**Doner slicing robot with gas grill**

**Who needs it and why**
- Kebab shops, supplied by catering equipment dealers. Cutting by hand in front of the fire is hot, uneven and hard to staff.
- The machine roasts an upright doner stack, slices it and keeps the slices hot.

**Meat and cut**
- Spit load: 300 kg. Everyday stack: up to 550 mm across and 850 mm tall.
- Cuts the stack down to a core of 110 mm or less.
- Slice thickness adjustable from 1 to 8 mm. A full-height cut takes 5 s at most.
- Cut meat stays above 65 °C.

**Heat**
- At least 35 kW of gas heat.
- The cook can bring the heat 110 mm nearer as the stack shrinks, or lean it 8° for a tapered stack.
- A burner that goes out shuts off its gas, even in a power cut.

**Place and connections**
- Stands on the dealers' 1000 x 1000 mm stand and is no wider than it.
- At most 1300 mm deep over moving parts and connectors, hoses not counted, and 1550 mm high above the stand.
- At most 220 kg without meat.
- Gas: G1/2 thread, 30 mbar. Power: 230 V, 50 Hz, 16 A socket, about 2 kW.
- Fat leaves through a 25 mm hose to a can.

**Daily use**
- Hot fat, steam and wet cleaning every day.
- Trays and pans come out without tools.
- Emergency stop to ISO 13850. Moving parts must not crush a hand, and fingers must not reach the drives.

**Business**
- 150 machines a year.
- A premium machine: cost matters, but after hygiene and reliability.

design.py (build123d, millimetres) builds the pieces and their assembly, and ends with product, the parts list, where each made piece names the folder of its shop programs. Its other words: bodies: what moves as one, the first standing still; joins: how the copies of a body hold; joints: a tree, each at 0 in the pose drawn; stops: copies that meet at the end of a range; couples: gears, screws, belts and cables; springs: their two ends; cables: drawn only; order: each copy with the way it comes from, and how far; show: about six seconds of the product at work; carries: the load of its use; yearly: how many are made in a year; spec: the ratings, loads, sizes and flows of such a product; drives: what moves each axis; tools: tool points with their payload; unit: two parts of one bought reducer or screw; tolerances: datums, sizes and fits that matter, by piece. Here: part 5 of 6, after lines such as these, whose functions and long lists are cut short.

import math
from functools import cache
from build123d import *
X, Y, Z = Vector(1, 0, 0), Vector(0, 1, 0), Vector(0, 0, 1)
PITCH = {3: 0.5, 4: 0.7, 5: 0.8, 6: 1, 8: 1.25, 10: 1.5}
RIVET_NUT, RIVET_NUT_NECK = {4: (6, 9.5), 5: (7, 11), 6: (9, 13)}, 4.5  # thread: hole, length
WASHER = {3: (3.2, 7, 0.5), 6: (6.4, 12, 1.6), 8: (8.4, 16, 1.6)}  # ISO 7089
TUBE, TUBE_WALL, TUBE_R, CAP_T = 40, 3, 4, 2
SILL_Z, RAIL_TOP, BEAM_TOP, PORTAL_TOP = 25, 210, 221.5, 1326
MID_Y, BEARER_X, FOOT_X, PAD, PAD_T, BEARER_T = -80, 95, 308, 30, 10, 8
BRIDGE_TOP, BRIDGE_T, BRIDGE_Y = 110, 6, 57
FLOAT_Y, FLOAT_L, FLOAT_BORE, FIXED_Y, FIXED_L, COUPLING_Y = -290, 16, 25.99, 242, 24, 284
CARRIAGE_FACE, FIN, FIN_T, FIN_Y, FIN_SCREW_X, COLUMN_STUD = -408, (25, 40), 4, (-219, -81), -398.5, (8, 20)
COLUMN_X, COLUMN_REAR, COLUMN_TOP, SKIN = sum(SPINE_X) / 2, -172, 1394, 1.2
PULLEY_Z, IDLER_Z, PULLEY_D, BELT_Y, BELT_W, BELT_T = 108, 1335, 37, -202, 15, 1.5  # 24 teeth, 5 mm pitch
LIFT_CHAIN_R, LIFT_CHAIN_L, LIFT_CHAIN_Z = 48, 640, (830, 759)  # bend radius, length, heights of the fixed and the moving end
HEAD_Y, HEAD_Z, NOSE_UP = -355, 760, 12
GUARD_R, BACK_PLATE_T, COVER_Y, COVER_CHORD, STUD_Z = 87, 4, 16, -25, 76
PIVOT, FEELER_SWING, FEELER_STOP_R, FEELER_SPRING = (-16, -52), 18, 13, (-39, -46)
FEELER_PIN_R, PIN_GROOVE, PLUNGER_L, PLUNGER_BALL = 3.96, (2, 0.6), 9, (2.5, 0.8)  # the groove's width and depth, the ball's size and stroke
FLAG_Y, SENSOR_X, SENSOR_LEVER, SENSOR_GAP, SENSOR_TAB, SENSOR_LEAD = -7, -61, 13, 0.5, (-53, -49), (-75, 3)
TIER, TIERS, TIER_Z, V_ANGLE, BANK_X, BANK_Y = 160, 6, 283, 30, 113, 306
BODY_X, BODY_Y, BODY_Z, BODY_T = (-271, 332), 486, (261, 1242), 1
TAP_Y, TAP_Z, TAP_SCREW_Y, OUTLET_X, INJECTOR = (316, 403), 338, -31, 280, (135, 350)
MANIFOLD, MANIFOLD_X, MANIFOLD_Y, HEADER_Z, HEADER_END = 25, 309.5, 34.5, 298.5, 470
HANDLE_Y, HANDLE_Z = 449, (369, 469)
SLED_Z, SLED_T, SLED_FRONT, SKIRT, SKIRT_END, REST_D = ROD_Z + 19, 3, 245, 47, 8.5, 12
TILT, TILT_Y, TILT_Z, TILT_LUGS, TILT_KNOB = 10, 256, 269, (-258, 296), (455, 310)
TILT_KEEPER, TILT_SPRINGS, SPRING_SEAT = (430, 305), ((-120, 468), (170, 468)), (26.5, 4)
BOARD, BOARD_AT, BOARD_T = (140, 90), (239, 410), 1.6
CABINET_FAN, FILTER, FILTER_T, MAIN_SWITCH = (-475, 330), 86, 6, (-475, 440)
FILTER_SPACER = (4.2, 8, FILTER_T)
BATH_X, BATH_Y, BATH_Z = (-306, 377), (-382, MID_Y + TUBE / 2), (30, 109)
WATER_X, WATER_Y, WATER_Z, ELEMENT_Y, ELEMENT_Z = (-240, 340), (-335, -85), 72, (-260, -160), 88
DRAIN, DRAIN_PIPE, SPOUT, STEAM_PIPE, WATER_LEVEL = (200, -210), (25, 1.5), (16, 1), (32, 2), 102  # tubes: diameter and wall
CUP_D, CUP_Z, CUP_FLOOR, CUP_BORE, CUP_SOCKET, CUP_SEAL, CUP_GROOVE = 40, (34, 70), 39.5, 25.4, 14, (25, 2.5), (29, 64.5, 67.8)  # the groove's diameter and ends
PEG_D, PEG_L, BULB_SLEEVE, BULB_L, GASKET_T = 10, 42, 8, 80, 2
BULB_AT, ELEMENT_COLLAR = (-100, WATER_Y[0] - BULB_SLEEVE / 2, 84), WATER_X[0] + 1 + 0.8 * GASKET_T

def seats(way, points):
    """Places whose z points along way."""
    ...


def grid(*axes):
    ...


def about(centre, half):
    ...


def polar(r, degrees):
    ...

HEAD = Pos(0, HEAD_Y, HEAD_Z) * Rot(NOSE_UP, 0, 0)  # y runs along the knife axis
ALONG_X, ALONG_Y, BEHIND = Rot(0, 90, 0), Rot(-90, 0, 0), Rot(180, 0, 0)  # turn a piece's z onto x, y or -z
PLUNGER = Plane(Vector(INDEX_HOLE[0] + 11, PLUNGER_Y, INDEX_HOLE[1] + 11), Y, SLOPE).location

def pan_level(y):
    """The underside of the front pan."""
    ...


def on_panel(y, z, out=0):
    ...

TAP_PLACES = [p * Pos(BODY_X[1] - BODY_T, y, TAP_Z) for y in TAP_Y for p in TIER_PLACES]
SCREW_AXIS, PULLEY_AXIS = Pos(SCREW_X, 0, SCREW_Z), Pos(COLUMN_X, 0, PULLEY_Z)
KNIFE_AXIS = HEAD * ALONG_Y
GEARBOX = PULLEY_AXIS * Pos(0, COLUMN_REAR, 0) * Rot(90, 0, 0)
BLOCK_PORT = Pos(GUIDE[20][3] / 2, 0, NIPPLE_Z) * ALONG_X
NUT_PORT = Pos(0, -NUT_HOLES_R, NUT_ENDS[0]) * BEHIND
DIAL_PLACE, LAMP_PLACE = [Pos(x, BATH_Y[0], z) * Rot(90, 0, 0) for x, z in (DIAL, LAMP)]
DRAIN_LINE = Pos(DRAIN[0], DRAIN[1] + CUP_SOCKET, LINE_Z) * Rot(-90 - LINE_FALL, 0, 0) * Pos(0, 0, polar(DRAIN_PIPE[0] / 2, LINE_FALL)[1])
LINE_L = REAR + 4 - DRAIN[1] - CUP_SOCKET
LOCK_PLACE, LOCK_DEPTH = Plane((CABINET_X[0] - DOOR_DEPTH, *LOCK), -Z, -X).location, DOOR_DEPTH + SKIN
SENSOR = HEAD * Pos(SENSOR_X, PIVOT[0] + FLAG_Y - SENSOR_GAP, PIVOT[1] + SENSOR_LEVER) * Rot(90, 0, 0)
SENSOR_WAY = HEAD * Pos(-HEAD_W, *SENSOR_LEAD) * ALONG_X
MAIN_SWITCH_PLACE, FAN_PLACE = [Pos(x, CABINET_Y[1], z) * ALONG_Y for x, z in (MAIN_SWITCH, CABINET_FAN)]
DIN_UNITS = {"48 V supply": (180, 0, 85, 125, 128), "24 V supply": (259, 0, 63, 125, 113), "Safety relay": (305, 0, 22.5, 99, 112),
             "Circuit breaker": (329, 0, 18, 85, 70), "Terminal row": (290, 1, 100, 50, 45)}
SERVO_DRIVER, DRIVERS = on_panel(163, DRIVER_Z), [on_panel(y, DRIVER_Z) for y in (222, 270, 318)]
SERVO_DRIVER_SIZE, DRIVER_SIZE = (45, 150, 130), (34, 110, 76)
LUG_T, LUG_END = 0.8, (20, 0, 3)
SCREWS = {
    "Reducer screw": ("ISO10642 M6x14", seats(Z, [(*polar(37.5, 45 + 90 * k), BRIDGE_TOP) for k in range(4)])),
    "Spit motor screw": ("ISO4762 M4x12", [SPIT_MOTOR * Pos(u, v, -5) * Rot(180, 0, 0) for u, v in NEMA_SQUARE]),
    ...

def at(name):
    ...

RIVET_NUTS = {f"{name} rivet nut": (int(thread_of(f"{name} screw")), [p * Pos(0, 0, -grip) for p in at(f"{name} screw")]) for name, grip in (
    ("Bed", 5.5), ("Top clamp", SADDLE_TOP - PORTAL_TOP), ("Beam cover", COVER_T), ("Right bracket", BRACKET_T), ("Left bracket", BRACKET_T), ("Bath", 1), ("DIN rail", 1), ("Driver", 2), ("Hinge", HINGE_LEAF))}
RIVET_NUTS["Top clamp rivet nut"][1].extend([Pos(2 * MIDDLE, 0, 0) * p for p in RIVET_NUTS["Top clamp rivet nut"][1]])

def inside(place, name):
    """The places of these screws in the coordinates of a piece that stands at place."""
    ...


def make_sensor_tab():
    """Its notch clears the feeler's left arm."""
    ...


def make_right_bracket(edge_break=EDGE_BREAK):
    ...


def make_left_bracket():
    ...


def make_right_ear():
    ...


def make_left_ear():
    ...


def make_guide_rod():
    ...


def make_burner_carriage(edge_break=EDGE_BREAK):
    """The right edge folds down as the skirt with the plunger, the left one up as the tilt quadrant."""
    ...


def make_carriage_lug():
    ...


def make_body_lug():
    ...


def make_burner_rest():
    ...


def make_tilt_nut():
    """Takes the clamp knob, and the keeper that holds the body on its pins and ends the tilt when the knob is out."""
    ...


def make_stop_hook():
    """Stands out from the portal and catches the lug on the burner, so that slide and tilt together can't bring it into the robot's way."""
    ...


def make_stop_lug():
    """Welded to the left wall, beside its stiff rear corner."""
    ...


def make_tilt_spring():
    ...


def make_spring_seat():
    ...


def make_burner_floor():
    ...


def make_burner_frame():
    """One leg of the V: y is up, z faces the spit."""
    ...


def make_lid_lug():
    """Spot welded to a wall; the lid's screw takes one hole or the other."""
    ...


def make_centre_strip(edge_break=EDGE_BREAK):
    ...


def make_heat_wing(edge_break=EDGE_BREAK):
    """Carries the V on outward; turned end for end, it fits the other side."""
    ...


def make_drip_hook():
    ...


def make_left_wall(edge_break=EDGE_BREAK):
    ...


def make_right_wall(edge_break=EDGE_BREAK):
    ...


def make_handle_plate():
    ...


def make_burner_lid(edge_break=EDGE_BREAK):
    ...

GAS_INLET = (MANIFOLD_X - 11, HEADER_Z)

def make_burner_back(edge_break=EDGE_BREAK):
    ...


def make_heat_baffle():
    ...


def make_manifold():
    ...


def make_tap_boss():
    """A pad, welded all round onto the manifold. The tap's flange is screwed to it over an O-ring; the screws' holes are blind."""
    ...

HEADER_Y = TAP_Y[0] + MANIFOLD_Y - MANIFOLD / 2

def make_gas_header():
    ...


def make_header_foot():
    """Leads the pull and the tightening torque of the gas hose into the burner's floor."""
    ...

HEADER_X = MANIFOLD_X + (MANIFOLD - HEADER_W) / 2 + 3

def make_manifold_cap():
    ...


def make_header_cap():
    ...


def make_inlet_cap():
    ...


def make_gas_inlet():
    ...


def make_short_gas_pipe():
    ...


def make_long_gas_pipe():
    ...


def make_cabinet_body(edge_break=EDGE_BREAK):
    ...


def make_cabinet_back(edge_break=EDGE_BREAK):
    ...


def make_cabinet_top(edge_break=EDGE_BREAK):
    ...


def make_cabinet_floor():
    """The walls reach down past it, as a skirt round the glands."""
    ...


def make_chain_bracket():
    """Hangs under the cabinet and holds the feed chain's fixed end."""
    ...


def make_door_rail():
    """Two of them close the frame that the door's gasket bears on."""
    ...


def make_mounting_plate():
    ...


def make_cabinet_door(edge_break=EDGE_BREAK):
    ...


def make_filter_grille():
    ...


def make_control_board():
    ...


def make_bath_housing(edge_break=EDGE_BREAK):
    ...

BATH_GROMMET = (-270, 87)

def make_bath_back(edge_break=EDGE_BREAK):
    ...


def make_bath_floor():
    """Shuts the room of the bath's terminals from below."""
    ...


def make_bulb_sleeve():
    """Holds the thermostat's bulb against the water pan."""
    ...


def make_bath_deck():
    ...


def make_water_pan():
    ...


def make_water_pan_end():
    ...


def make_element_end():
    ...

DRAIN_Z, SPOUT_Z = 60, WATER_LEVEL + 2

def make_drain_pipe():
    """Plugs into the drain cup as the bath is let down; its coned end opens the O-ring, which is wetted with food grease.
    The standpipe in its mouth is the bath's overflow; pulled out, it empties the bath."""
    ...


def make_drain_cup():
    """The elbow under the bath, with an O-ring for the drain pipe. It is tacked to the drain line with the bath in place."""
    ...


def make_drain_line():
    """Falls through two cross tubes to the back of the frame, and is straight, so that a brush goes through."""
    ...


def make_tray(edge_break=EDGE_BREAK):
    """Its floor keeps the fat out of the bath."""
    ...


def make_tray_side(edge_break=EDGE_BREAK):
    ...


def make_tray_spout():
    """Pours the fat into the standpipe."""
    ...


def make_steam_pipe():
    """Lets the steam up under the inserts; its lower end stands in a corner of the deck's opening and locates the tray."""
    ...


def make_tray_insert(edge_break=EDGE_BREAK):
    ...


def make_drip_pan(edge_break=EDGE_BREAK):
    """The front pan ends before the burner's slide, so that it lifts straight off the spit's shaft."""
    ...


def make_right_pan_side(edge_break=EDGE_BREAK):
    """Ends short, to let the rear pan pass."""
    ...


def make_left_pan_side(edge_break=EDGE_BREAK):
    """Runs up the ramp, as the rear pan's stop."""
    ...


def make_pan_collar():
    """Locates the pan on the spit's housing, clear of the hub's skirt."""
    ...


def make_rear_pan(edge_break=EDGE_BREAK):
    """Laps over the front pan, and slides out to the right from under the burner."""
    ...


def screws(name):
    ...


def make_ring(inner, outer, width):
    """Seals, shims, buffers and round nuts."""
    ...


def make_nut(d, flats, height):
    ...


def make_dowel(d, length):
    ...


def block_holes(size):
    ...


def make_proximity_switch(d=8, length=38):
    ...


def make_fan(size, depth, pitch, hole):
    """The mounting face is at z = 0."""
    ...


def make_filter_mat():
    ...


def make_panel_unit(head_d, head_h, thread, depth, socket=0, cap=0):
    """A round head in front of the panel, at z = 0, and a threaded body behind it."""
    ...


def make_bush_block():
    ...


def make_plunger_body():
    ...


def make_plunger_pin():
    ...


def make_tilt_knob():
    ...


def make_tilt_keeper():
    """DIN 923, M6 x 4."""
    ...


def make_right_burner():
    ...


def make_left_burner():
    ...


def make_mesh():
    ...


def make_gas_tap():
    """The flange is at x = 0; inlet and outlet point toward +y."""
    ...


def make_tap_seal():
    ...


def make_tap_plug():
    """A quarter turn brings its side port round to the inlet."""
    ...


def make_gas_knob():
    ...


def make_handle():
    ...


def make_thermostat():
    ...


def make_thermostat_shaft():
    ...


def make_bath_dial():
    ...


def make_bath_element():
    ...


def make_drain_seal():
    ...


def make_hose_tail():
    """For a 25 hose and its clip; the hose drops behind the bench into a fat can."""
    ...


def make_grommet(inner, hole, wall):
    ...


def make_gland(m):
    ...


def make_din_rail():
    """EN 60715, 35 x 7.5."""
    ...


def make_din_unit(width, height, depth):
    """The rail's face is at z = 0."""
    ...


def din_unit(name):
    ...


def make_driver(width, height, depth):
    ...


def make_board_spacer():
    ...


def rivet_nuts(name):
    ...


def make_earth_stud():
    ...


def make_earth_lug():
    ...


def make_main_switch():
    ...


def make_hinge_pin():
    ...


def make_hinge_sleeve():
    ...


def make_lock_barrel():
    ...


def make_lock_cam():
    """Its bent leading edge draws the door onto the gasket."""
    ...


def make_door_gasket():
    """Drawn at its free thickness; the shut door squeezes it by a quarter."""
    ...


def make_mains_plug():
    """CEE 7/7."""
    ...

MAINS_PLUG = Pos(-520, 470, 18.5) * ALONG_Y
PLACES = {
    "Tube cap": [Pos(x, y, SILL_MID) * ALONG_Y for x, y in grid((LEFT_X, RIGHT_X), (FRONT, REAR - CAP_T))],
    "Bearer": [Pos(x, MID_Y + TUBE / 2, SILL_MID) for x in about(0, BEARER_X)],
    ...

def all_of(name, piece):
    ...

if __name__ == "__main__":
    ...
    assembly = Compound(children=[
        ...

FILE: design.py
        HEAD * make_sensor_tab(),  # Sensor tab-1
        SENSOR * make_proximity_switch(12, 39),  # Feeler sensor-1
        SENSOR * Pos(0, 0, PIVOT[0] + FLAG_Y - SENSOR_GAP - SENSOR_TAB[0]) * make_nut(12, 17, 4),  # Sensor nut-1
        SENSOR_WAY * make_grommet(4, 7, 3),  # Sensor grommet-1
        Location() * make_right_bracket(),  # Right bracket-1
        Location() * make_left_bracket(),  # Left bracket-1
        *all_of("Right ear", make_right_ear()),  # Right ear
        *all_of("Left ear", make_left_ear()),  # Left ear
        *all_of("Guide rod", make_guide_rod()),  # Guide rod
        *all_of("Rod washer", make_ring(*WASHER[6])),  # Rod washer
        *all_of("Bush block", make_bush_block()),  # Bush block
        Location() * make_burner_carriage(),  # Burner carriage-1
        *all_of("Carriage lug", make_carriage_lug()),  # Carriage lug
        *all_of("Tilt pin", make_dowel(8, 16)),  # Tilt pin
        *all_of("Burner rest", make_burner_rest()),  # Burner rest
        PLUNGER * make_plunger_body(),  # Index plunger-1
        PLUNGER * make_plunger_pin(),  # Index pin-1
        PLUNGER * Pos(0, 0, -SLED_T) * BEHIND * make_nut(12, 17, 4),  # Index nut-1
        *all_of("Body lug", make_body_lug()),  # Body lug
        Location() * make_tilt_nut(),  # Tilt nut-1
        Location() * make_stop_hook(),  # Stop hook-1
        Location() * make_stop_lug(),  # Stop lug-1
        Pos(BODY_X[0] - SLED_T - 0.2, *TILT_KNOB) * Rot(0, -90, 0) * make_tilt_knob(),  # Tilt knob-1
        Pos(BODY_X[0], *TILT_KEEPER) * Rot(0, -90, 0) * make_tilt_keeper(),  # Tilt keeper-1
        *all_of("Tilt spring", make_tilt_spring()),  # Tilt spring
        *all_of("Spring seat", make_spring_seat()),  # Spring seat
        Location() * make_burner_floor(),  # Burner floor-1
        *all_of("Burner frame", make_burner_frame()),  # Burner frame
        Location() * make_centre_strip(),  # Centre strip-1
        *all_of("Heat wing", make_heat_wing()),  # Heat wing
        *all_of("Drip hook", make_drip_hook()),  # Drip hook
        Location() * make_left_wall(),  # Left wall-1
        Location() * make_right_wall(),  # Right wall-1
        Location() * make_handle_plate(),  # Handle plate-1
        Location() * make_burner_lid(),  # Burner lid-1
        *all_of("Lid lug", make_lid_lug()),  # Lid lug
        Location() * make_burner_back(),  # Burner back-1
        *all_of("Heat baffle", make_heat_baffle()),  # Heat baffle
        *all_of("Right burner", make_right_burner()),  # Right burner
        *all_of("Left burner", make_left_burner()),  # Left burner
        *all_of("Mesh", make_mesh()),  # Mesh
        *all_of("Manifold", make_manifold()),  # Manifold
        *all_of("Tap boss", make_tap_boss()),  # Tap boss

        *all_of("Manifold cap", make_manifold_cap()),  # Manifold cap
        Location() * make_gas_header(),  # Gas header-1
        Location() * make_header_foot(),  # Header foot-1
        Pos(HEADER_X, HEADER_Y - CAP_T, HEADER_Z) * ALONG_Y * make_header_cap(),  # Header cap-1
        Pos(HEADER_X, HEADER_END, HEADER_Z) * ALONG_Y * make_inlet_cap(),  # Inlet cap-1
        Pos(GAS_INLET[0], HEADER_END + CAP_T, HEADER_Z) * ALONG_Y * make_gas_inlet(),  # Gas inlet-1
        *all_of("Gas tap", make_gas_tap()),  # Gas tap
        *all_of("Tap seal", make_tap_seal()),  # Tap seal
        *all_of("Tap plug", make_tap_plug()),  # Tap plug
        *all_of("Gas knob", make_gas_knob()),  # Gas knob
        *all_of("Short gas pipe", make_short_gas_pipe()),  # Short gas pipe
        *all_of("Long gas pipe", make_long_gas_pipe()),  # Long gas pipe
        Pos(BODY_X[1], HANDLE_Y, sum(HANDLE_Z) / 2) * make_handle(),  # Handle-1
        Location() * make_cabinet_body(),  # Cabinet body-1
        Location() * make_cabinet_back(),  # Cabinet back-1
        Location() * make_cabinet_top(),  # Cabinet top-1
        Location() * make_cabinet_floor(),  # Cabinet floor-1
        Location() * make_chain_bracket(),  # Chain bracket-1
        *all_of("Door rail", make_door_rail()),  # Door rail
        Location() * make_mounting_plate(),  # Mounting plate-1
        Location() * make_cabinet_door(),  # Cabinet door-1
        Location() * make_door_gasket(),  # Door gasket-1
        *all_of("Hinge pin", make_hinge_pin()),  # Hinge pin
        *all_of("Hinge sleeve", make_hinge_sleeve()),  # Hinge sleeve
        LOCK_PLACE * make_panel_unit(26, 3.95, 19, 10, 10),  # Door lock-1
        LOCK_PLACE * make_lock_barrel(),  # Lock barrel-1
        LOCK_PLACE * Pos(0, 0, -LOCK_DEPTH - 2) * make_lock_cam(),  # Lock cam-1
        LOCK_PLACE * Pos(0, 0, -SKIN) * BEHIND * make_nut(19, 23, 3),  # Lock nut-1
        *all_of("Earth stud", make_earth_stud()),  # Earth stud
        *all_of("Earth lug", make_earth_lug()),  # Earth lug
        *all_of("Earth nut", make_nut(5, 8, 4.7)),  # Earth nut
        *all_of("Cable gland", make_gland(20)),  # Cable gland
        *all_of("Gland nut", make_nut(20, 24, 4)),  # Gland nut
        *all_of("Shared gland", make_gland(25)),  # Shared gland
        *all_of("Shared gland nut", make_nut(25, 30, 4)),  # Shared gland nut
        FAN_PLACE * Pos(0, 0, -SKIN) * make_fan(80, 25, 71.5, 4.3),  # Cabinet fan-1
        *all_of("Cabinet fan nut", make_nut(4, 7, 3.2)),  # Cabinet fan nut
        FAN_PLACE * make_filter_mat(),  # Filter mat-1
        *all_of("Filter spacer", make_ring(*FILTER_SPACER)),  # Filter spacer
        FAN_PLACE * Pos(0, 0, FILTER_T) * make_filter_grille(),  # Filter grille-1
        MAIN_SWITCH_PLACE * make_main_switch(),  # Main switch-1
        MAIN_SWITCH_PLACE * Pos(0, 0, -SKIN) * BEHIND * make_nut(22, 27, 5),  # Main switch nut-1
        MAINS_PLUG * make_mains_plug(),  # Mains plug-1
        *all_of("DIN rail", make_din_rail()),  # DIN rail
        din_unit("48 V supply"),  # 48 V supply-1
        din_unit("24 V supply"),  # 24 V supply-1
        din_unit("Safety relay"),  # Safety relay-1
        din_unit("Circuit breaker"),  # Circuit breaker-1
        din_unit("Terminal row"),  # Terminal row-1
        *all_of("Contactor", make_din_unit(45, 58, 57)),  # Contactor
        SERVO_DRIVER * make_driver(*SERVO_DRIVER_SIZE),  # Servo driver-1
        *all_of("Stepper driver", make_driver(*DRIVER_SIZE)),  # Stepper driver
        DRIVERS[2] * make_driver(*DRIVER_SIZE),  # Knife driver-1
        *all_of("Board spacer", make_board_spacer()),  # Board spacer
        on_panel(*BOARD_AT, 10) * make_control_board(),  # Control board-1
        Location() * make_bath_housing(),  # Bath housing-1
        Location() * make_bath_back(),  # Bath back-1
        Location() * make_bath_floor(),  # Bath floor-1
        Location() * make_bath_deck(),  # Bath deck-1
        Location() * make_water_pan(),  # Water pan-1
        Pos(WATER_X[0], 0, 0) * make_element_end(),  # Element end-1
        Pos(WATER_X[1] - 1, 0, 0) * make_water_pan_end(),  # Water pan end-1
        Pos(*DRAIN, DRAIN_Z) * make_drain_pipe(),  # Drain pipe-1
        Pos(*DRAIN, 0) * make_drain_cup(),  # Drain cup-1
        Pos(*DRAIN, sum(CUP_GROOVE[1:]) / 2) * make_drain_seal(),  # Drain seal-1
        DRAIN_LINE * make_drain_line(),  # Drain line-1
        DRAIN_LINE * Pos(0, 0, LINE_L) * make_hose_tail(),  # Hose tail-1
        Pos(*DRAIN, WATER_LEVEL - 40) * make_ring(17, 22.4, 40),  # Standpipe-1
        Pos(BULB_AT) * make_bulb_sleeve(),  # Bulb sleeve-1
        Location() * make_bath_element(),  # Bath element-1
        *all_of("Element gasket", make_ring(12, 19, GASKET_T)),  # Element gasket
        *all_of("Element nut", make_nut(12, 17, 4)),  # Element nut
        DIAL_PLACE * make_thermostat(),  # Thermostat-1
        DIAL_PLACE * make_thermostat_shaft(),  # Thermostat shaft-1
        DIAL_PLACE * make_nut(10, 13, 3),  # Thermostat nut-1
        DIAL_PLACE * make_bath_dial(),  # Bath dial-1
        LAMP_PLACE * make_panel_unit(13, 2.5, 10, 28, cap=7.5),  # Bath lamp-1
        LAMP_PLACE * Pos(0, 0, -1) * BEHIND * make_nut(10, 13, 3),  # Lamp nut-1
        Pos(BATH_GROMMET[0], BATH_Y[1], BATH_GROMMET[1]) * ALONG_Y * make_grommet(9, 14, 1),  # Bath grommet-1
        Location() * make_tray(),  # Tray-1
        *all_of("Tray side", make_tray_side()),  # Tray side
        Pos(*DRAIN, SPOUT_Z) * make_tray_spout(),  # Tray spout-1
        *all_of("Steam pipe", make_steam_pipe()),  # Steam pipe
        *all_of("Tray insert", make_tray_insert()),  # Tray insert
        Location() * make_drip_pan(),  # Drip pan-1
        Location() * make_right_pan_side(),  # Right pan side-1
        Location() * make_left_pan_side(),  # Left pan side-1
        Pos(0, 0, pan_level(0) - 2) * make_pan_collar(),  # Pan collar-1
        Location() * make_rear_pan(),  # Rear pan-1
        *rivet_nuts("Bed rivet nut"),  # Bed rivet nut
        *rivet_nuts("Top clamp rivet nut"),  # Top clamp rivet nut
        *rivet_nuts("Beam cover rivet nut"),  # Beam cover rivet nut
        *rivet_nuts("Right bracket rivet nut"),  # Right bracket rivet nut
        *rivet_nuts("Left bracket rivet nut"),  # Left bracket rivet nut
        *rivet_nuts("Bath rivet nut"),  # Bath rivet nut
        *rivet_nuts("DIN rail rivet nut"),  # DIN rail rivet nut
        *rivet_nuts("Driver rivet nut"),  # Driver rivet nut
        *rivet_nuts("Hinge rivet nut"),  # Hinge rivet nut
        *screws("Reducer screw"),  # Reducer screw
        *screws("Spit motor screw"),  # Spit motor screw
        *screws("Spit housing screw"),  # Spit housing screw
        *screws("Seal cap screw"),  # Seal cap screw
        *screws("Top clamp screw"),  # Top clamp screw
        *screws("Top arm screw"),  # Top arm screw
        *screws("Bed screw"),  # Bed screw
        *screws("Feed rail screw"),  # Feed rail screw
        *screws("Feed block screw"),  # Feed block screw
        *screws("Ball nut screw"),  # Ball nut screw
        *screws("Nut block screw"),  # Nut block screw
        *screws("Fin screw"),  # Fin screw
        *screws("Fixed block screw"),  # Fixed block screw
        *screws("Floating block screw"),  # Floating block screw
        *screws("Bearing cover screw"),  # Bearing cover screw
        *screws("Feed plate screw"),  # Feed plate screw
        *screws("Feed motor screw"),  # Feed motor screw
        *screws("Coupling set screw"),  # Coupling set screw
        *screws("Beam cover screw"),  # Beam cover screw
        *screws("Feed end screw"),  # Feed end screw
        *screws("Feed cover screw"),  # Feed cover screw
        *screws("Lift rail screw"),  # Lift rail screw
        *screws("Lift block screw"),  # Lift block screw
        *screws("Gearbox screw"),  # Gearbox screw
        *screws("Servo screw"),  # Servo screw
        *screws("Servo set screw"),  # Servo set screw
        *screws("Lift plate screw"),  # Lift plate screw
        *screws("Pulley set screw"),  # Pulley set screw
        *screws("Tension screw"),  # Tension screw
        *screws("Idler set screw"),  # Idler set screw
        *screws("Belt bracket screw"),  # Belt bracket screw
        *screws("Belt clamp screw"),  # Belt clamp screw
        *screws("Chain lug screw"),  # Chain lug screw
        *screws("Lift chain screw"),  # Lift chain screw
        *screws("Feed chain screw"),  # Feed chain screw
        *screws("Arm screw"),  # Arm screw
        *screws("Shell screw"),  # Shell screw
        *screws("Shell foot screw"),  # Shell foot screw
        *screws("Slot cover screw"),  # Slot cover screw
        *screws("Stay screw"),  # Stay screw
        *screws("Cap screw"),  # Cap screw
        *screws("Cap sunk screw"),  # Cap sunk screw
        *screws("Fascia screw"),  # Fascia screw
        *screws("Spindle screw"),  # Spindle screw
        *screws("Knife motor screw"),  # Knife motor screw
        *screws("Spindle set screw"),  # Spindle set screw
        *screws("Blade screw"),  # Blade screw
        *screws("Head fan screw"),  # Head fan screw
        *screws("Terminal screw"),  # Terminal screw
        *screws("Head cover screw"),  # Head cover screw
        *screws("Hood screw"),  # Hood screw
        *screws("Shield screw"),  # Shield screw
        *screws("Deflector screw"),  # Deflector screw
        *screws("Right bracket screw"),  # Right bracket screw
        *screws("Left bracket screw"),  # Left bracket screw
        *screws("Rod screw"),  # Rod screw
        *screws("Bush screw"),  # Bush screw
        *screws("Burner screw"),  # Burner screw
        *screws("Tap screw"),  # Tap screw
        *screws("Tap flange screw"),  # Tap flange screw
        *screws("Header screw"),  # Header screw
        *screws("Handle screw"),  # Handle screw
        *screws("Lid screw"),  # Lid screw
        *screws("Lid side screw"),  # Lid side screw
        *screws("Back screw"),  # Back screw
        *screws("Cabinet screw"),  # Cabinet screw
        *screws("DIN rail screw"),  # DIN rail screw
        *screws("Driver screw"),  # Driver screw
        *screws("Board screw"),  # Board screw
        *screws("Cabinet fan screw"),  # Cabinet fan screw
        *screws("Hinge screw"),  # Hinge screw
        *screws("Lock screw"),  # Lock screw
        *screws("Bath screw"),  # Bath screw
    ])


# ---------------------------------------------------------------- product

def xyz(point):
    return [round(v, 3) for v in (point.position if isinstance(point, Location) else Vector(point))]


def copies(names):
    """All copies of the pieces in a list with commas; a name with its number stands for that copy."""
    return [c for n in names.split(", ") for c in ([n] if n[-1].isdigit() else [f"{n}-{k + 1}" for k in range(len(PLACES.get(n, [n])))])]


def made(material, finish, names):
    return {n: {"folder": n.lower().replace(" ", "_"), "material": material, "finish": finish} for n in names.split(", ")}


def bought(name, material, finish, grams, threads=None):
    """The parts of one bought unit, with the grams and the threads of each."""
    return {n: {"bought": name, "material": material, "finish": finish, "grams": g, **({"threads": threads[n]} if n in (threads or {}) else {})} for n, g in grams.items()}


def standard(name, pieces):
    return {n: {"bought": name} for n in pieces.split(", ")}


def threads(male, d, z0, z1, places=(Location(),), pitch=None):
    return [{"male": male, "d": d, "pitch": pitch or PITCH[d], "from": xyz(p * Pos(0, 0, z0)), "to": xyz(p * Pos(0, 0, z1))} for p in places]


def panel_nut(name, d, pitch, height, grams):
    return bought(f"panel nut M{d} x {pitch}", "stainless steel 304", STEEL, {name: grams}, {name: threads(False, d, 0, height, pitch=pitch)})


def joined(kind, first, others):
    return [[first, other, kind] for other in copies(others)]


def paired(kind, these, those):
    return [[a, b, kind] for a, b in zip(copies(these), copies(those))]


def put(names, way=None, travel=100):
    return {"put": [names] if names[0] == "@" else copies(names), **({"from": xyz(Vector(way).normalized()), "travel": travel} if way else {})}


def moved(names, *path):
    return {**put(names), "path": [xyz(leg) for leg in path]}


def fasten(names, travel=10):
    """Screws go in along their axes, one step for each direction."""
    steps = {}
    for name in names.split(", "):
        for copy, place in zip(copies(name), at(name)):
            step = steps.setdefault((name, *xyz(Plane(place).z_dir)), put(copy, Plane(place).z_dir, float(SCREWS[name][0].split("x")[1]) + travel))
            step["put"] += [copy] * (copy not in step["put"])
    return list(steps.values())


def set_nuts(name):
    """Rivet nuts are pulled from the side of their screws."""
    nuts, places = copies(f"{name} rivet nut"), PLACES[f"{name} rivet nut"]
    return [put(nut, Plane(place).z_dir, 20) for nut, place in zip(nuts, places)]


def earth(k, *path):
    return [moved(f"Earth {part}-{k}", *path) for part in ("stud", "lug", "nut")]


def group(name, *steps):
    return {"group": name, "steps": list(steps)}


def joint(name, kind, on, moves, point, axis, limits=None, **more):
    return {"name": name, "type": kind, "on": on, "moves": moves, "at": xyz(point), "axis": xyz(axis), **({"range": list(limits)} if limits else {}), **more}


STEEL, ALUMINIUM, BLACK, GREY = "stainless steel", "aluminium", "black plastic", "grey plastic"
HEAD_UP = Vector(0, *polar(1, 90 + NOSE_UP))
TAPS = range(1, len(TAP_PLACES) + 1)

pieces = {
    **made("stainless steel 304", STEEL,
           "Right sill, Left sill, Tube cap, Foot tube, Mid tube, Upper tube, Bearer, Portal leg, Portal bar, Right post, Right rail, Left post, Left rail, Foot pad, "
           "Cabinet bearer, Pan peg, Spit bridge, Spit housing, Spit shaft, Seal cap, Hub, Spit foot, Spit bar, Spit disc, Spit tip, Top arm, Top arm cap, Top arm end, Spit socket, "
           "Feed bed, Beam cover, Beam front, Spine, Rail bed, Column foot, Head plate, Guard stay, Slot baffle, Cable rail, Cable tray, Belt bracket, Column shell, Lift motor cover, Slot cover, Column cap, "
           "Fascia, Arm, Arm flange, Head side, Head hood, Hood lug, Head belly, Head frame, Head cover, Back plate, Spindle, Blade hub, Blade washer, Knife cover, Knife rim, "
           "Cover stud, Cover nut, Deflector, Splash shield, Shield rib, Column rib, Spring peg, Feeler pin, Right bracket, Left bracket, Right ear, Left ear, Guide rod, Burner carriage, Carriage lug, "
           "Burner rest, Body lug, Tilt nut, Burner floor, Burner frame, Centre strip, Heat wing, Drip hook, Left wall, Right wall, Handle plate, Burner lid, Burner back, Heat baffle, "
           "Manifold, Tap boss, Manifold cap, Gas header, Header cap, Inlet cap, Gas inlet, Cabinet body, Cabinet back, Cabinet top, Cabinet floor, Mounting plate, Cabinet door, Filter grille, "
           "Bath housing, Bath back, Bath floor, Bath deck, Water pan, Bulb sleeve, Tray, Tray insert, Drip pan, Right pan side, Left pan side, Pan collar, Feeler spring, "
           "Pan post, Pan runner, Rear pan, Feed cover, Slice guide, Cover peg, Feeler lug, Sensor tab, Tilt spring, Spring seat, Lid lug, Header foot, Chain bracket, Door rail, "
           "Element end, Water pan end, Drain pipe, Tray side, Tray spout, Steam pipe, Feed fin, Feed end, Feed floor, Chain lug, Rear tube, Drain cup, Drain line, Stop hook, Stop lug, Feeler peg"),
    **made("aluminium 6061-T6", ALUMINIUM, "Top clamp, Feed carriage, Nut block, Fixed block, Bearing cover, Floating block, Feed motor plate, Lift motor plate, "
           "Idler yoke, Lift carriage, Spindle housing"),
    **made("stainless steel 420", STEEL, "Blade"),
    **made("copper", "copper", "Short gas pipe, Long gas pipe"),
    **made("FR4", "green plastic", "Control board"),
    **made("stainless steel 430", STEEL, "Feeler"),  # ferritic, so that the inductive sensor reads its flag over the whole swing
    **{name: {"bought": size, "finish": STEEL, "material": "stainless steel 304"} for name, (size, _) in SCREWS.items()},
    **standard("BEARING 6000", "Floating bearing inner, Floating bearing outer, Idler bearing inner, Idler bearing outer"),
    **standard("BEARING 6002", "Spindle bearing inner, Spindle bearing outer"),
    **standard("ISO2338 10x35", "Idler pin"),
    **{name: {"bought": size, "finish": STEEL, "material": "stainless steel 304"}
       for name, size in (("Tilt pin", "ISO2338 8x16"), ("Earth nut", "ISO4032 M5"), ("Board spacer", "STANDOFF M3x12"),
                          ("Head fan nut", "ISO4032 M3"), ("Cabinet fan nut", "ISO4032 M4"), ("Hood washer", "ISO7089 M3"), ("Rod washer", "ISO7089 M6"),
                          ("Column washer", "ISO7089 M8"), ("Column nut", "ISO4032 M8"))},
    "Tap seal": {"bought": "ORING 8x1.5", "material": "rubber FKM", "finish": "black rubber"},
    "Drain seal": {"bought": "ORING 25x2.5", "material": "rubber FKM", "finish": "black rubber"},
    **{name: {"bought": f"blind rivet nut M{m}, small head", "material": "stainless steel 304", "finish": STEEL, "grams": {4: 0.9, 5: 1.3, 6: 2.8}[m],
              "threads": threads(False, m, -RIVET_NUT_NECK, -RIVET_NUT[m][1])}
       for name, (m, _) in RIVET_NUTS.items()},
    **bought("grooved pin ISO 8740 4 x 12", "stainless steel 303", STEEL, {"Feeler stop pin": 1.2}),
    **bought("grooved pin ISO 8740 4 x 8", "stainless steel 303", STEEL, {"Drive pin": 0.8}),
    **bought("spring ball plunger M4 x 9, ball 2.5, 10 N", "stainless steel 303", STEEL, {"Feeler plunger": 0.7}, {"Feeler plunger": threads(True, 4, 0, -PLUNGER_L)}),
    **bought("weld stud M5 x 12", "stainless steel 304", STEEL, {"Earth stud": 2}, {"Earth stud": threads(True, 5, LUG_T, 12)}),
    **bought("weld stud ISO 13918 PS M8 x 20", "stainless steel 304", STEEL, {"Column stud": 7}, {"Column stud": threads(True, COLUMN_STUD[0], 2, COLUMN_STUD[1])}),
    **bought("toothed ring terminal M5", "copper", "tin", {"Earth lug": 1.5}),
    **bought("flat gasket 12 x 19 x 2", "silicone", "red rubber", {"Element gasket": 0.5}),
    **bought("toothed clamp plate HTD 5M, for 15 mm belt", "aluminium 6061-T6", ALUMINIUM, {"Belt clamp": 28}),
    **bought("taper roller bearing 32006 X", "bearing steel 100Cr6", "steel", {"Taper bearing inner": 57, "Taper bearing outer": 113}),
    **bought("ball bearing 6006-2RS", "bearing steel 100Cr6", "steel", {"Steady bearing inner": 45, "Steady bearing outer": 70}),
    **bought("angular contact ball bearing 7001-2RS, sealed and greased for life", "bearing steel 100Cr6", "steel", {"Thrust bearing inner": 8, "Thrust bearing outer": 13}),
    **bought("radial shaft seal 30 x 40 x 5", "rubber FKM", "black rubber", {"Spit seal": 6}),
    **bought("radial shaft seal 15 x 24 x 5", "rubber FKM", "black rubber", {"Spindle seal": 3}),
    **bought("retaining ring DIN 472 32 x 1.2", "stainless spring steel 301", STEEL, {"Spindle circlip": 2}),
    **bought("wrapped bush 12 x 14 x 20, PTFE-lined", "stainless steel 316", STEEL, {"Socket bush": 6}),
    **bought("spacer ring 10 x 14 x 2.5", "stainless steel 304", STEEL, {"Idler spacer": 1.5}),
    **bought("parallel key DIN 6885 A 6 x 6 x 40", "stainless steel 316", STEEL, {"Reducer key": 11}),
    **bought("parallel key DIN 6885 A 8 x 7 x 16", "stainless steel 316", STEEL, {"Hub key": 6}),
    **bought("levelling foot M10, 40 across", "stainless steel 304", STEEL, {"Levelling foot": 90}, {"Levelling foot": threads(True, 10, SILL_Z - PAD_T - 2, 42)}),
    **bought("worm gearbox reducer size 40, 100:1, hollow shaft 18, NEMA 23 flange", "aluminium A380", ALUMINIUM, {"Spit reducer": 1400, "Worm wheel": 600, "Worm": 280},
             {"Spit reducer": threads(False, 6, -BRIDGE_T, -16, at("Reducer screw")) + threads(False, 4, -5, -14, at("Spit motor screw"))}),
    **bought("closed-loop stepper motor NEMA 23, 2 N m, 48 V 4 A, with encoder", "steel DC01", "black paint",
             {"Spit motor": 1000, "Spit motor rotor": 350, "Feed motor": 1000, "Feed motor rotor": 350}),
    **bought("brushless motor 57 mm, 48 V 150 W, 3000 rpm, 0.48 N m, with Hall sensor encoder", "steel DC01", "black paint", {"Knife motor": 900, "Knife motor rotor": 300}),
    **bought("servo motor 60 mm, 230 V 400 W, 3000 rpm, 1.27 N m, keyed shaft 14, with absolute encoder and 1.3 N m brake", "aluminium A380", "black paint", {"Lift motor": 1350, "Lift motor rotor": 400}),
    **bought("planetary gearbox size 60, 5:1, keyed input bore and shaft 14", "steel C45", "steel", {"Lift gearbox": 650, "Lift gearbox sun": 80, "Lift gearbox output": 190},
             {"Lift gearbox": threads(False, 5, -6.8, -16.8, inside(GEARBOX, "Gearbox screw")) + threads(False, 5, -6, -16, inside(GEARBOX, "Servo screw")),
              "Lift gearbox sun": threads(False, 4, -4, 1, inside(GEARBOX, "Servo set screw"))}),
    **bought("ball screw 16 x 5 with flanged nut, ends machined", "steel C45", "steel", {"Ball screw": 850, "Ball nut": 170},
             {"Ball screw": threads(True, 12, FIXED_Y + FIXED_L, FIXED_Y + FIXED_L + 11, pitch=1), "Ball nut": threads(False, 6, 0, -6, [NUT_PORT])}),
    **bought("grease nipple DIN 71412 A, M6", "stainless steel 303", STEEL, {"Grease nipple": 3}, {"Grease nipple": threads(True, 6, 0, -5)}),
    **bought("self-locking bearing nut M12 x 1", "steel C45", "blackened steel", {"Screw lock nut": 11}, {"Screw lock nut": threads(False, 12, 0, 8, pitch=1)}),
    **bought("jaw coupling 25 x 34, bores 8 and 10", "aluminium 6061-T6", ALUMINIUM, {"Feed coupling": 35},
             {"Feed coupling": threads(False, 4, -5.5, 1.5, inside(SCREW_AXIS * ALONG_Y * Pos(0, 0, COUPLING_Y), "Coupling set screw"))}),
    **bought("jaw coupling 20 x 25, bores 8 and 8", "aluminium 6061-T6", ALUMINIUM, {"Knife coupling": 16},
             {"Knife coupling": threads(False, 4, -5.5, 0.5, inside(KNIFE_AXIS, "Spindle set screw"))}),
    **bought("profile rail HGR20 x 560", "steel C45", "steel", {"Feed rail": 1240}),
    **bought("profile rail HGR15 x 1160", "steel C45", "steel", {"Lift rail": 1680}),
    **bought("ball guide block HGH20CA for profile rail size 20", "steel C45", "steel", {"Feed block": 300},
             {"Feed block": threads(False, 5, 0, -7, seats(Z, block_holes(20))) + threads(False, 6, 0, -6, [BLOCK_PORT])}),
    **bought("ball guide block HGH15CA for profile rail size 15", "steel C45", "steel", {"Lift block": 180}, {"Lift block": threads(False, 4, 0, -6, seats(Z, block_holes(15)))}),
    **bought("toothed pulley HTD 5M, 24 teeth, for 15 mm belt, bore 14 with keyway", "aluminium 6061-T6", ALUMINIUM, {"Lift pulley": 50}, {"Lift pulley": threads(False, 5, 7, PULLEY_D / 2, [Rot(90, 0, 0)])}),
    **bought("toothed idler pulley HTD 5M, 24 teeth, for 15 mm belt, bore 26", "aluminium 6061-T6", ALUMINIUM, {"Idler": 32}),
    **bought("open toothed belt HTD 5M, 15 wide, steel cord, cut to 2570", "TPU", "black rubber", {"Lift belt": 150}),
    # Each energy chain comes with two end links; its links between them are drawn with the cables
    **bought("energy chain 33 x 12 inside, R75, 440 long, with end link", "PA6-GF30", BLACK, {"Feed chain end": 12}),
    **bought(f"energy chain 12 x 13 inside, R{LIFT_CHAIN_R}, {LIFT_CHAIN_L} long, with end link", "PA6-GF30", BLACK, {"Lift chain end": 4}),
    **bought("inductive limit switch M8 x 1, 24 V, 2 mm on all metals", "stainless steel 304", STEEL, {"Feed switch": 18, "Lift switch": 18},
             {name: threads(True, 8, 0, 38, pitch=1) for name in ("Feed switch", "Lift switch")}),
    **bought("ring buffer 17 x 29 x 18, polyurethane 90 Shore A", "TPU", "black rubber", {"Feed buffer": 9}),
    **bought("rubber buffer with M5 stud", "rubber NBR", "black rubber", {"Lower lift buffer": 4}, {"Lower lift buffer": threads(True, 5, 0, -6)}),
    **bought("buffer 20 x 15 with M6 stud, polyurethane 90 Shore A", "TPU", "black rubber", {"Upper lift buffer": 10}, {"Upper lift buffer": threads(True, 6, 0, -6)}),
    **bought("emergency stop button 22 mm, twist release, two NC contacts", "PA6", "yellow plastic", {"Stop button": 45}, {"Stop button": threads(True, 22, 0, -12, pitch=1.5)}),
    **bought("emergency stop button 22 mm, twist release, two NC contacts", "PA6", "red plastic", {"Stop mushroom": 15}),
    **bought("push button 19 mm, 24 V", "stainless steel 304", STEEL, {"Start button": 25}, {"Start button": threads(True, 19, 0, -12, pitch=1)}),
    # The mats face the burners: their skin reflects the heat, and rubber, adhesive and leads are silicone
    **bought("self-adhesive pressure-sensitive safety mat 94 x 700 x 6 with aluminised heat-shield skin, 200 C, 24 V, four wires", "silicone", ALUMINIUM, {"Wide safety mat": 330}),
    **bought("self-adhesive pressure-sensitive safety strip 30 x 630 x 6 with aluminised heat-shield skin, 200 C, 24 V, four wires", "silicone", ALUMINIUM, {"Narrow safety mat": 95}),
    **bought("touch screen 4.3 inch, 24 V 4 W, RS-485, with panel clips", "PC-ABS", "black plastic", {"Touch screen": 180}),
    **panel_nut("Stop button nut", 22, 1.5, 5, 8), **panel_nut("Main switch nut", 22, 1.5, 5, 8), **panel_nut("Start button nut", 19, 1, 3, 4), **panel_nut("Lock nut", 19, 1, 3, 4),
    **panel_nut("Gland nut", 20, 1.5, 4, 6), **panel_nut("Element nut", 12, 1, 4, 4), **panel_nut("Thermostat nut", 10, 1, 3, 2), **panel_nut("Lamp nut", 10, 1, 3, 2),
    **panel_nut("Feed switch nut", 8, 1, 4, 3), **panel_nut("Lift switch nut", 8, 1, 4, 3), **panel_nut("Index nut", 12, 1, 4, 4),
    **panel_nut("Sensor nut", 12, 1, 4, 4), **panel_nut("Shared gland nut", 25, 1.5, 4, 9),
    **bought("fan 60 x 15, 24 V 2 W", "PBT-GF30", BLACK, {"Head fan": 45}),
    **bought("fan 80 x 25, 24 V 2 W", "PBT-GF30", BLACK, {"Cabinet fan": 80}),
    **bought("spacer sleeve 4.2 x 8 x 6", "PA6", BLACK, {"Filter spacer": 0.25}),
    **bought("air filter mat G3, 86 x 86", "felt", "white fabric", {"Filter mat": 3}),
    **bought("terminal block, 12 poles, 10 A", "PA6 V0", GREY, {"Head terminals": 20}),
    **bought("inductive distance sensor M12 x 1, 24 V, 0 to 6 mm, 0 to 10 V, IP67", "stainless steel 304", STEEL, {"Feeler sensor": 25}, {"Feeler sensor": threads(True, 12, 0, 39, pitch=1)}),
    **bought("plain bush block for a 16 rod, with dry-running polymer liner", "aluminium 6061-T6", ALUMINIUM, {"Bush block": 150},
             {"Bush block": threads(False, 5, 0, -12, seats(Z, grid((-18, 18), (-17, 17), [19])))}),
    **bought("spring index plunger M12 x 1, pin 6", "stainless steel 303", STEEL, {"Index plunger": 14, "Index pin": 60}, {"Index plunger": threads(True, 12, 0, -9, pitch=1)}),
    **bought("star knob M8 x 15", "bakelite", BLACK, {"Tilt knob": 28}, {"Tilt knob": threads(True, 8, 0, -15)}),
    **bought("shoulder screw DIN 923 M6 x 4", "stainless steel 303", STEEL, {"Tilt keeper": 6}, {"Tilt keeper": threads(True, 6, 0, -9)}),
    **bought("bow handle 100, M6", "bakelite", BLACK, {"Handle": 70}, {"Handle": threads(False, 6, 0, -14, seats(-X, [(0, 0, z) for z in about(0, (HANDLE_Z[1] - HANDLE_Z[0]) / 2)]))}),
    **bought("infrared ceramic gas burner 3.3 kW, with injector and thermocouple", "stainless steel 430", "grey paint", {"Right burner": 1500, "Left burner": 1500},
             {name: threads(False, 4, -2.5, -9.5, at("Burner screw")[k:k + 2]) for name, k in (("Right burner", 0), ("Left burner", 2 * TIERS))}),
    **bought("heat-resistant wire mesh guard, 6 mm pitch", "stainless steel 430", STEEL, {"Mesh": 95}),
    **bought("gas tap with flame failure valve, flanged inlet, 8 mm compression outlet", "brass CW617N", "brass", {"Gas tap": 130, "Tap plug": 35},
             {"Gas tap": threads(False, 4, 0, -6, [Pos(0, TAP_SCREW_Y, 0) * ALONG_X])}),
    **bought("gas tap knob for 8 mm D shaft", "PBT-GF30", BLACK, {"Gas knob": 32}),
    **bought("barrel hinge 10 x 60, one leaf to weld and one to screw on", "stainless steel 304", STEEL, {"Hinge pin": 22, "Hinge sleeve": 16}),
    **bought("quarter-turn cam lock 19 mm, for a square key", "zinc", "chrome", {"Door lock": 25, "Lock barrel": 20},
             {"Door lock": threads(True, 19, 0, -10, pitch=1), "Lock barrel": threads(False, 4, -LOCK_DEPTH - 1.8, -LOCK_DEPTH + 6)}),
    **bought("lock cam 26 x 2", "stainless steel 304", STEEL, {"Lock cam": 8}),
    **bought("self-adhesive gasket strip 8 x 16, closed-cell EPDM foam", "foam", "black rubber", {"Door gasket": 28}),
    **bought("mains plug 230 V 16 A with earth", "PVC", BLACK, {"Mains plug": 45}),
    **bought("cable gland M20 with strain relief", "PA6", GREY, {"Cable gland": 10}, {"Cable gland": threads(True, 20, 0, -9, pitch=1.5)}),
    **bought("cable gland M25 with strain relief and multi-hole sealing insert", "PA6", GREY, {"Shared gland": 16}, {"Shared gland": threads(True, 25, 0, -9, pitch=1.5)}),
    **bought("main switch 230 V 20 A, two poles, 22 mm", "PA6", "red plastic", {"Main switch": 110}, {"Main switch": threads(True, 22, 0, -12, pitch=1.5)}),
    **bought("DIN rail 35 x 7.5", "galvanised steel DX51D", "zinc steel", {"DIN rail": 70}),
    **bought("DIN rail power supply 230 V to 48 V 10 A", "aluminium 5052-H32", ALUMINIUM, {"48 V supply": 1500}),
    **bought("DIN rail power supply 230 V to 24 V 5 A", "aluminium 5052-H32", ALUMINIUM, {"24 V supply": 650}),
    **bought("DIN rail safety relay for stop buttons and safety mats, two channels with cross-circuit detection, 24 V", "PA6 V0", "yellow plastic", {"Safety relay": 190}),
    **bought("DIN rail circuit breaker C16 with 30 mA residual current trip, 230 V", "PA6 V0", GREY, {"Circuit breaker": 120}),
    **bought("DIN rail terminal blocks with earth terminals", "PA6 V0", GREY, {"Terminal row": 160}),
    **bought("DIN rail contactor 230 V 9 A, coil 24 V", "PA6 V0", GREY, {"Contactor": 180}),
    **bought("servo driver 230 V 400 W with brake resistor, enable input, ready and brake release outputs", "aluminium A380", "black paint", {"Servo driver": 900}),
    **bought("closed-loop stepper driver 48 V 6 A with alarm output", "aluminium A380", "black paint", {"Stepper driver": 280}),
    **bought("brushless motor driver 48 V 10 A with alarm output", "aluminium A380", "black paint", {"Knife driver": 280}),
    **bought("tubular heating element 230 V 1200 W with thermal cut-out", "stainless steel 316", STEEL, {"Bath element": 320},
             {"Bath element": threads(True, 12, WATER_X[0] - 10, ELEMENT_COLLAR, [Pos(0, y, ELEMENT_Z) * ALONG_X for y in ELEMENT_Y], 1)}),
    **bought("capillary thermostat 30 to 90 C, 230 V 16 A, with off position", "steel DC01", "zinc steel", {"Thermostat": 70, "Thermostat shaft": 8}, {"Thermostat": threads(True, 10, -1, 5, pitch=1)}),
    **bought("thermostat knob for 6 mm shaft", "PBT-GF30", BLACK, {"Bath dial": 22}),
    **bought("overflow standpipe plug 22 x 40", "silicone", "grey rubber", {"Standpipe": 8}),
    **bought("weld-on hose tail 25", "stainless steel 304", STEEL, {"Hose tail": 32}),
    **bought("neon signal lamp 230 V, 10 mm", "PC", "#8a6a1c plastic", {"Bath lamp": 5}, {"Bath lamp": threads(True, 10, 0, -10, pitch=1)}),
    **{name: {"bought": f"cable grommet {size}", "material": "rubber EPDM", "finish": "black rubber", "grams": grams}
       for name, size, grams in (("Bath grommet", "9 x 14", 1), ("Post grommet", "6 x 10", 1), ("Column grommet", "10 x 16", 2), ("Arm grommet", "20 x 23", 4), ("Sensor grommet", "4 x 7", 0.3))},
}
pieces["Cover stud"]["threads"] = threads(True, 5, COVER_Y + 2, COVER_Y + 30)
pieces["Cover nut"]["threads"] = threads(False, 5, 0, 8)

bodies = {
    "frame": [],
    "column": copies("Feed block, Feed carriage, Feed fin, Fin screw, Grease nipple, Wide safety mat, Narrow safety mat, Ball nut, Nut block, Feed block screw, Ball nut screw, Nut block screw, Spine, Rail bed, Column grommet, Column foot, Column rib, Head plate, Guard stay, Slot baffle, "
                     "Cable rail, Cable tray, Earth stud-4, Earth lug-4, Earth nut-4, Lift rail, Lift switch, Lift switch nut, Lower lift buffer, Upper lift buffer, Lift motor plate, Lift gearbox, Lift motor, Lift belt, Idler yoke, Idler bearing inner, Idler spacer, "
                     "Idler pin, Column shell, Lift motor cover, Slot cover, Column cap, Fascia, Stop button, Stop mushroom, Stop button nut, Touch screen, Start button, Start button nut, "
                     "Column stud, Column washer, Column nut, Lift rail screw, Gearbox screw, Servo screw, Lift plate screw, Tension screw, Idler set screw, Shell screw, Shell foot screw, Slot cover screw, Stay screw, "
                     "Cap screw, Cap sunk screw, Fascia screw, Lift chain end-1, Lift chain screw-1, Lift chain screw-2, Feed chain end-2, Feed chain screw-3, Feed chain screw-4"),
    "head": copies("Lift block, Lift carriage, Belt bracket, Belt clamp, Arm, Arm flange, Arm grommet, Head side, Head terminals, Head hood, Hood lug, Hood washer, Head belly, Head frame, Head cover, Head fan, Back plate, "
                   "Spindle housing, Spindle bearing outer, Spindle circlip, Spindle seal, Knife motor, Knife cover, Knife rim, Cover stud, Cover nut, Deflector, Splash shield, Shield rib, "
                   "Feeler lug, Feeler pin, Feeler plunger, Feeler stop pin, Feeler sensor, Sensor tab, Sensor nut, Sensor grommet, Slice guide, Cover peg, Head fan nut, "
                   "Lift chain end-2, Lift chain screw-3, Lift chain screw-4, Chain lug, Chain lug screw, Lift block screw, Belt bracket screw, Belt clamp screw, Arm screw, "
                   "Spindle screw, Knife motor screw, Head fan screw, Terminal screw, Head cover screw, Hood screw, Shield screw, Deflector screw, Spring peg"),
    "knife": copies("Spindle, Spindle bearing inner, Knife motor rotor, Knife coupling, Blade hub, Drive pin, Blade, Blade washer, Blade screw, Spindle set screw"),
    "feeler": copies("Feeler, Feeler peg, Feeler spring"),

    "spit": copies("Spit shaft, Reducer key, Hub key, Taper bearing inner, Steady bearing inner, Worm wheel, Hub, Spit foot, Spit bar, Spit disc, Spit tip"),
    "spit rotor": copies("Spit motor rotor, Worm"),
    "feed screw": copies("Ball screw, Thrust bearing inner, Floating bearing inner, Screw lock nut, Feed coupling, Coupling set screw, Feed motor rotor"),
    "lift pulley": copies("Lift pulley, Pulley set screw, Lift gearbox output"),
    "lift rotor": copies("Lift motor rotor, Lift gearbox sun, Servo set screw"),
    "idler": copies("Idler, Idler bearing outer"),
    "burner carriage": copies("Bush block, Bush screw, Burner carriage, Carriage lug, Tilt pin, Burner rest, Index plunger, Index nut, Tilt spring, Spring seat-1, Spring seat-2"),
    "index pin": copies("Index pin"),
    "burner": copies("Body lug, Tilt nut, Stop lug, Tilt knob, Burner floor, Burner frame, Centre strip, Heat wing, Drip hook, Left wall, Right wall, Handle plate, Burner lid, Burner back, Heat baffle, "
                     "Right burner, Left burner, Mesh, Manifold, Tap boss, Manifold cap, Gas header, Header cap, Inlet cap, Gas inlet, Gas tap, Short gas pipe, Long gas pipe, Handle, "
                     "Tilt keeper, Spring seat-3, Spring seat-4, Lid lug, Header foot, Tap seal, Burner screw, Tap screw, Tap flange screw, Header screw, Handle screw, Lid screw, Lid side screw, Back screw"),
    **{f"tap {k}": [f"Tap plug-{k}", f"Gas knob-{k}"] for k in TAPS},
    "door": copies("Cabinet door, Door gasket, Hinge sleeve, Door lock, Lock nut, Earth stud-2, Earth lug-2, Earth nut-2"),
    "lock": copies("Lock barrel, Lock cam, Lock screw"),
    "bath dial": copies("Thermostat shaft, Bath dial"),
}

# Welds are TIG, ground flush where they show, and passivated; earth and column studs are stud welded, and baffles and backing plates spot welded
joins = [
    *joined("weld", "Left sill-1", "Tube cap-1, Tube cap-2, Foot tube, Mid tube, Rear tube, Portal leg-1, Left post, Feed floor"),
    *joined("weld", "Right sill-1", "Tube cap-3, Tube cap-4, Foot tube, Mid tube, Rear tube, Portal leg-2, Right post"),
    *joined("weld", "Mid tube-1", "Bearer"), *joined("weld", "Foot tube-1", "Foot pad-1, Foot pad-3"), *joined("weld", "Rear tube-1", "Bearer, Foot pad-2, Foot pad-4"),
    *joined("weld", "Portal leg-1", "Portal bar, Upper tube, Left rail, Stop hook"), *joined("weld", "Portal leg-2", "Portal bar, Upper tube, Right rail"),
    *joined("weld", "Left rail-1", "Left post, Cabinet bearer"), *joined("weld", "Right post-1", "Right rail, Pan peg-2"), *joined("weld", "Left post-2", "Pan peg-1"),
    *joined("weld", "Upper tube-1", "Pan runner"), *paired("weld", "Bearer", "Pan post"), *joined("weld", "Spit bridge-1", "Bearer"),
    *joined("weld", "Bath floor-1", "Foot tube-1, Mid tube"), *paired("weld", "Earth stud", "Mounting plate, Cabinet door, Left sill, Column foot, Bath housing"),
    # Rivet nuts are upset behind the wall
    *paired("crimp", "Bed rivet nut", ", ".join(["Left sill, Left rail"] * 4)), *joined("crimp", "Left rail-1", "Beam cover rivet nut, Left bracket rivet nut"),
    *joined("crimp", "Right rail-1", "Right bracket rivet nut"), *joined("crimp", "Portal bar-1", "Top clamp rivet nut"), *joined("crimp", "Mid tube-1", "Bath rivet nut"),
    *joined("crimp", "Mounting plate-1", "DIN rail rivet nut, Driver rivet nut"), *joined("press", "Mounting plate-1", "Board spacer"),
    # Keys sit tight in their seats; the bearings' rings have transition fits and lie between shoulders
    *joined("press", "Spit shaft-1", "Taper bearing inner, Steady bearing inner, Reducer key, Hub key"), *joined("press", "Spit housing-1", "Taper bearing outer, Steady bearing outer"),
    *joined("press", "Seal cap-1", "Spit seal"), *joined("rests", "Hub-1", "Spit shaft"), *joined("rests", "Spit foot-1", "Hub"),
    *joined("weld", "Spit bar-1", "Spit foot, Spit disc, Spit tip"), *joined("weld", "Top arm-1", "Top arm end, Top arm cap"), *joined("press", "Spit socket-1", "Socket bush"),
    *joined("rests", "Spit socket-1", "Top arm end"),
    # The thrust bearings are a push fit, clamped by the lock nut, and the front bearing's outer ring can creep in its block
    *joined("press", "Ball screw-1", "Thrust bearing inner, Floating bearing inner"), *joined("press", "Floating block-1", "Floating bearing outer"),
    *paired("glue", "Floating block", "Feed buffer"), *joined("weld", "Beam cover-1", "Beam front"), *paired("weld", "Column stud", ", ".join(["Feed fin"] * 3)),
    *joined("weld", "Spine-1", "Rail bed, Column foot, Head plate, Slot baffle, Cable rail"), *joined("weld", "Rail bed-1", "Column foot, Head plate"), *joined("weld", "Column foot-1", "Guard stay, Cable tray"),
    *joined("weld", "Spine-1", "Column rib"), *joined("weld", "Column foot-1", "Column rib"), *joined("weld", "Rail bed-1", "Column rib-1"),
    *joined("weld", "Column shell-1", "Lift motor cover"), *paired("glue", "Column shell, Slot cover", "Wide safety mat, Narrow safety mat"),
    *joined("press", "Idler-1", "Idler bearing outer"), *joined("press", "Idler pin-1", "Idler yoke, Idler bearing inner"),
    *joined("snap", "Touch screen-1", "Fascia"),
    *joined("weld", "Arm-1", "Arm flange, Head side"), *joined("weld", "Head side-1", "Head hood, Head belly, Back plate"), *joined("weld", "Head frame-1", "Head hood, Head belly, Back plate"),
    *joined("weld", "Back plate-1", "Hood lug, Slice guide"), *joined("weld", "Knife cover-1", "Knife rim, Cover stud, Cover peg"),
    *joined("weld", "Head belly-1", "Feeler lug"), *joined("weld", "Head side-1", "Feeler lug-1, Sensor tab"),
    *paired("weld", "Spring peg, Feeler peg", "Head belly, Feeler"), *joined("press", "Feeler peg-1", "Feeler spring"), *joined("weld", "Splash shield-1", "Shield rib"),
    *joined("press", "Spindle-1", "Spindle bearing inner, Blade hub"), *joined("press", "Blade hub-1", "Drive pin"), *joined("press", "Spindle housing-1", "Spindle bearing outer, Spindle seal"),
    *joined("snap", "Spindle circlip-1", "Spindle housing"), *joined("snap", "Feeler pin-1", "Feeler plunger"), *paired("press", "Feeler lug", "Feeler stop pin"),
    *joined("weld", "Right bracket-1", "Right ear"), *joined("weld", "Left bracket-1", "Left ear"), *joined("weld", "Burner carriage-1", "Carriage lug, Burner rest, Spring seat-1, Spring seat-2"),
    *paired("weld", "Tilt pin", "Carriage lug"), *joined("weld", "Right wall-1", "Handle plate"),
    *joined("weld", "Burner floor-1", "Body lug, Burner frame, Left wall, Right wall, Spring seat-3, Spring seat-4"), *joined("weld", "Left wall-1", "Tilt nut, Stop lug"),
    *paired("weld", "Lid lug", "Centre strip, Left wall, Right wall"),
    *paired("weld", "Burner frame", "Heat wing"), *paired("weld", "Burner frame", "Drip hook"), *joined("weld", "Centre strip-1", "Burner frame"),
    *joined("weld", "Burner back-1", "Heat baffle"), *joined("weld", "Gas header-1", "Manifold, Header cap, Inlet cap, Header foot"), *paired("weld", "Manifold", "Manifold cap"),
    *joined("weld", "Inlet cap-1", "Gas inlet"), *[[boss, f"Manifold-{k // TIERS + 1}", "weld"] for k, boss in enumerate(copies("Tap boss"))],
    # Each gas pipe has a compression fitting at both ends, and the knobs push onto D shafts with a spring clip
    *paired("crimp", "Gas tap", "Short gas pipe, Long gas pipe"), *paired("crimp", "Right burner, Left burner", "Short gas pipe, Long gas pipe"), *paired("press", "Gas knob", "Tap plug"),
    *joined("weld", "Cabinet body-1", "Cabinet back, Cabinet top, Cabinet floor, Mounting plate"), *joined("weld", "Cabinet back-1", "Cabinet top, Cabinet floor"),
    *paired("weld", "Door rail", "Cabinet floor, Cabinet top"), *joined("crimp", "Cabinet back-1", "Hinge rivet nut"),
    *joined("weld", "Cabinet floor-1", "Chain bracket"), *joined("weld", "Cabinet door-1", "Hinge sleeve"), *joined("glue", "Cabinet door-1", "Door gasket"),
    *[[unit, f"DIN rail-{row + 1}", "snap"] for name, (_, row, *_) in DIN_UNITS.items() for unit in copies(name)], *[[unit, "DIN rail-2", "snap"] for unit in copies("Contactor")],
    *joined("weld", "Bath deck-1", "Bath housing, Bath back, Water pan, Element end, Water pan end"), *joined("weld", "Bath housing-1", "Bath back"),
    # The seams of water pan, tray and drip pan are welded tight along their whole length
    *joined("weld", "Water pan-1", "Element end, Water pan end, Drain pipe, Bulb sleeve"), *joined("press", "Drain pipe-1", "Standpipe"),
    *joined("weld", "Drain line-1", "Drain cup, Hose tail, Mid tube, Rear tube"), *joined("press", "Drain cup-1", "Drain seal"),
    *joined("weld", "Tray-1", "Tray side, Tray spout, Steam pipe"),
    *joined("press", "Bath dial-1", "Thermostat shaft"),  # a push-on knob with a spring clip
    *joined("rests", "Tray-1", "Bath deck"), *[[insert, "Tray-1", "rests"] for insert in copies("Tray insert")],
    *joined("weld", "Drip pan-1", "Right pan side, Left pan side, Pan collar"), *joined("rests", "Drip pan-1", "Pan peg, Pan post"), *joined("rests", "Rear pan-1", "Drip pan, Pan runner"),
]
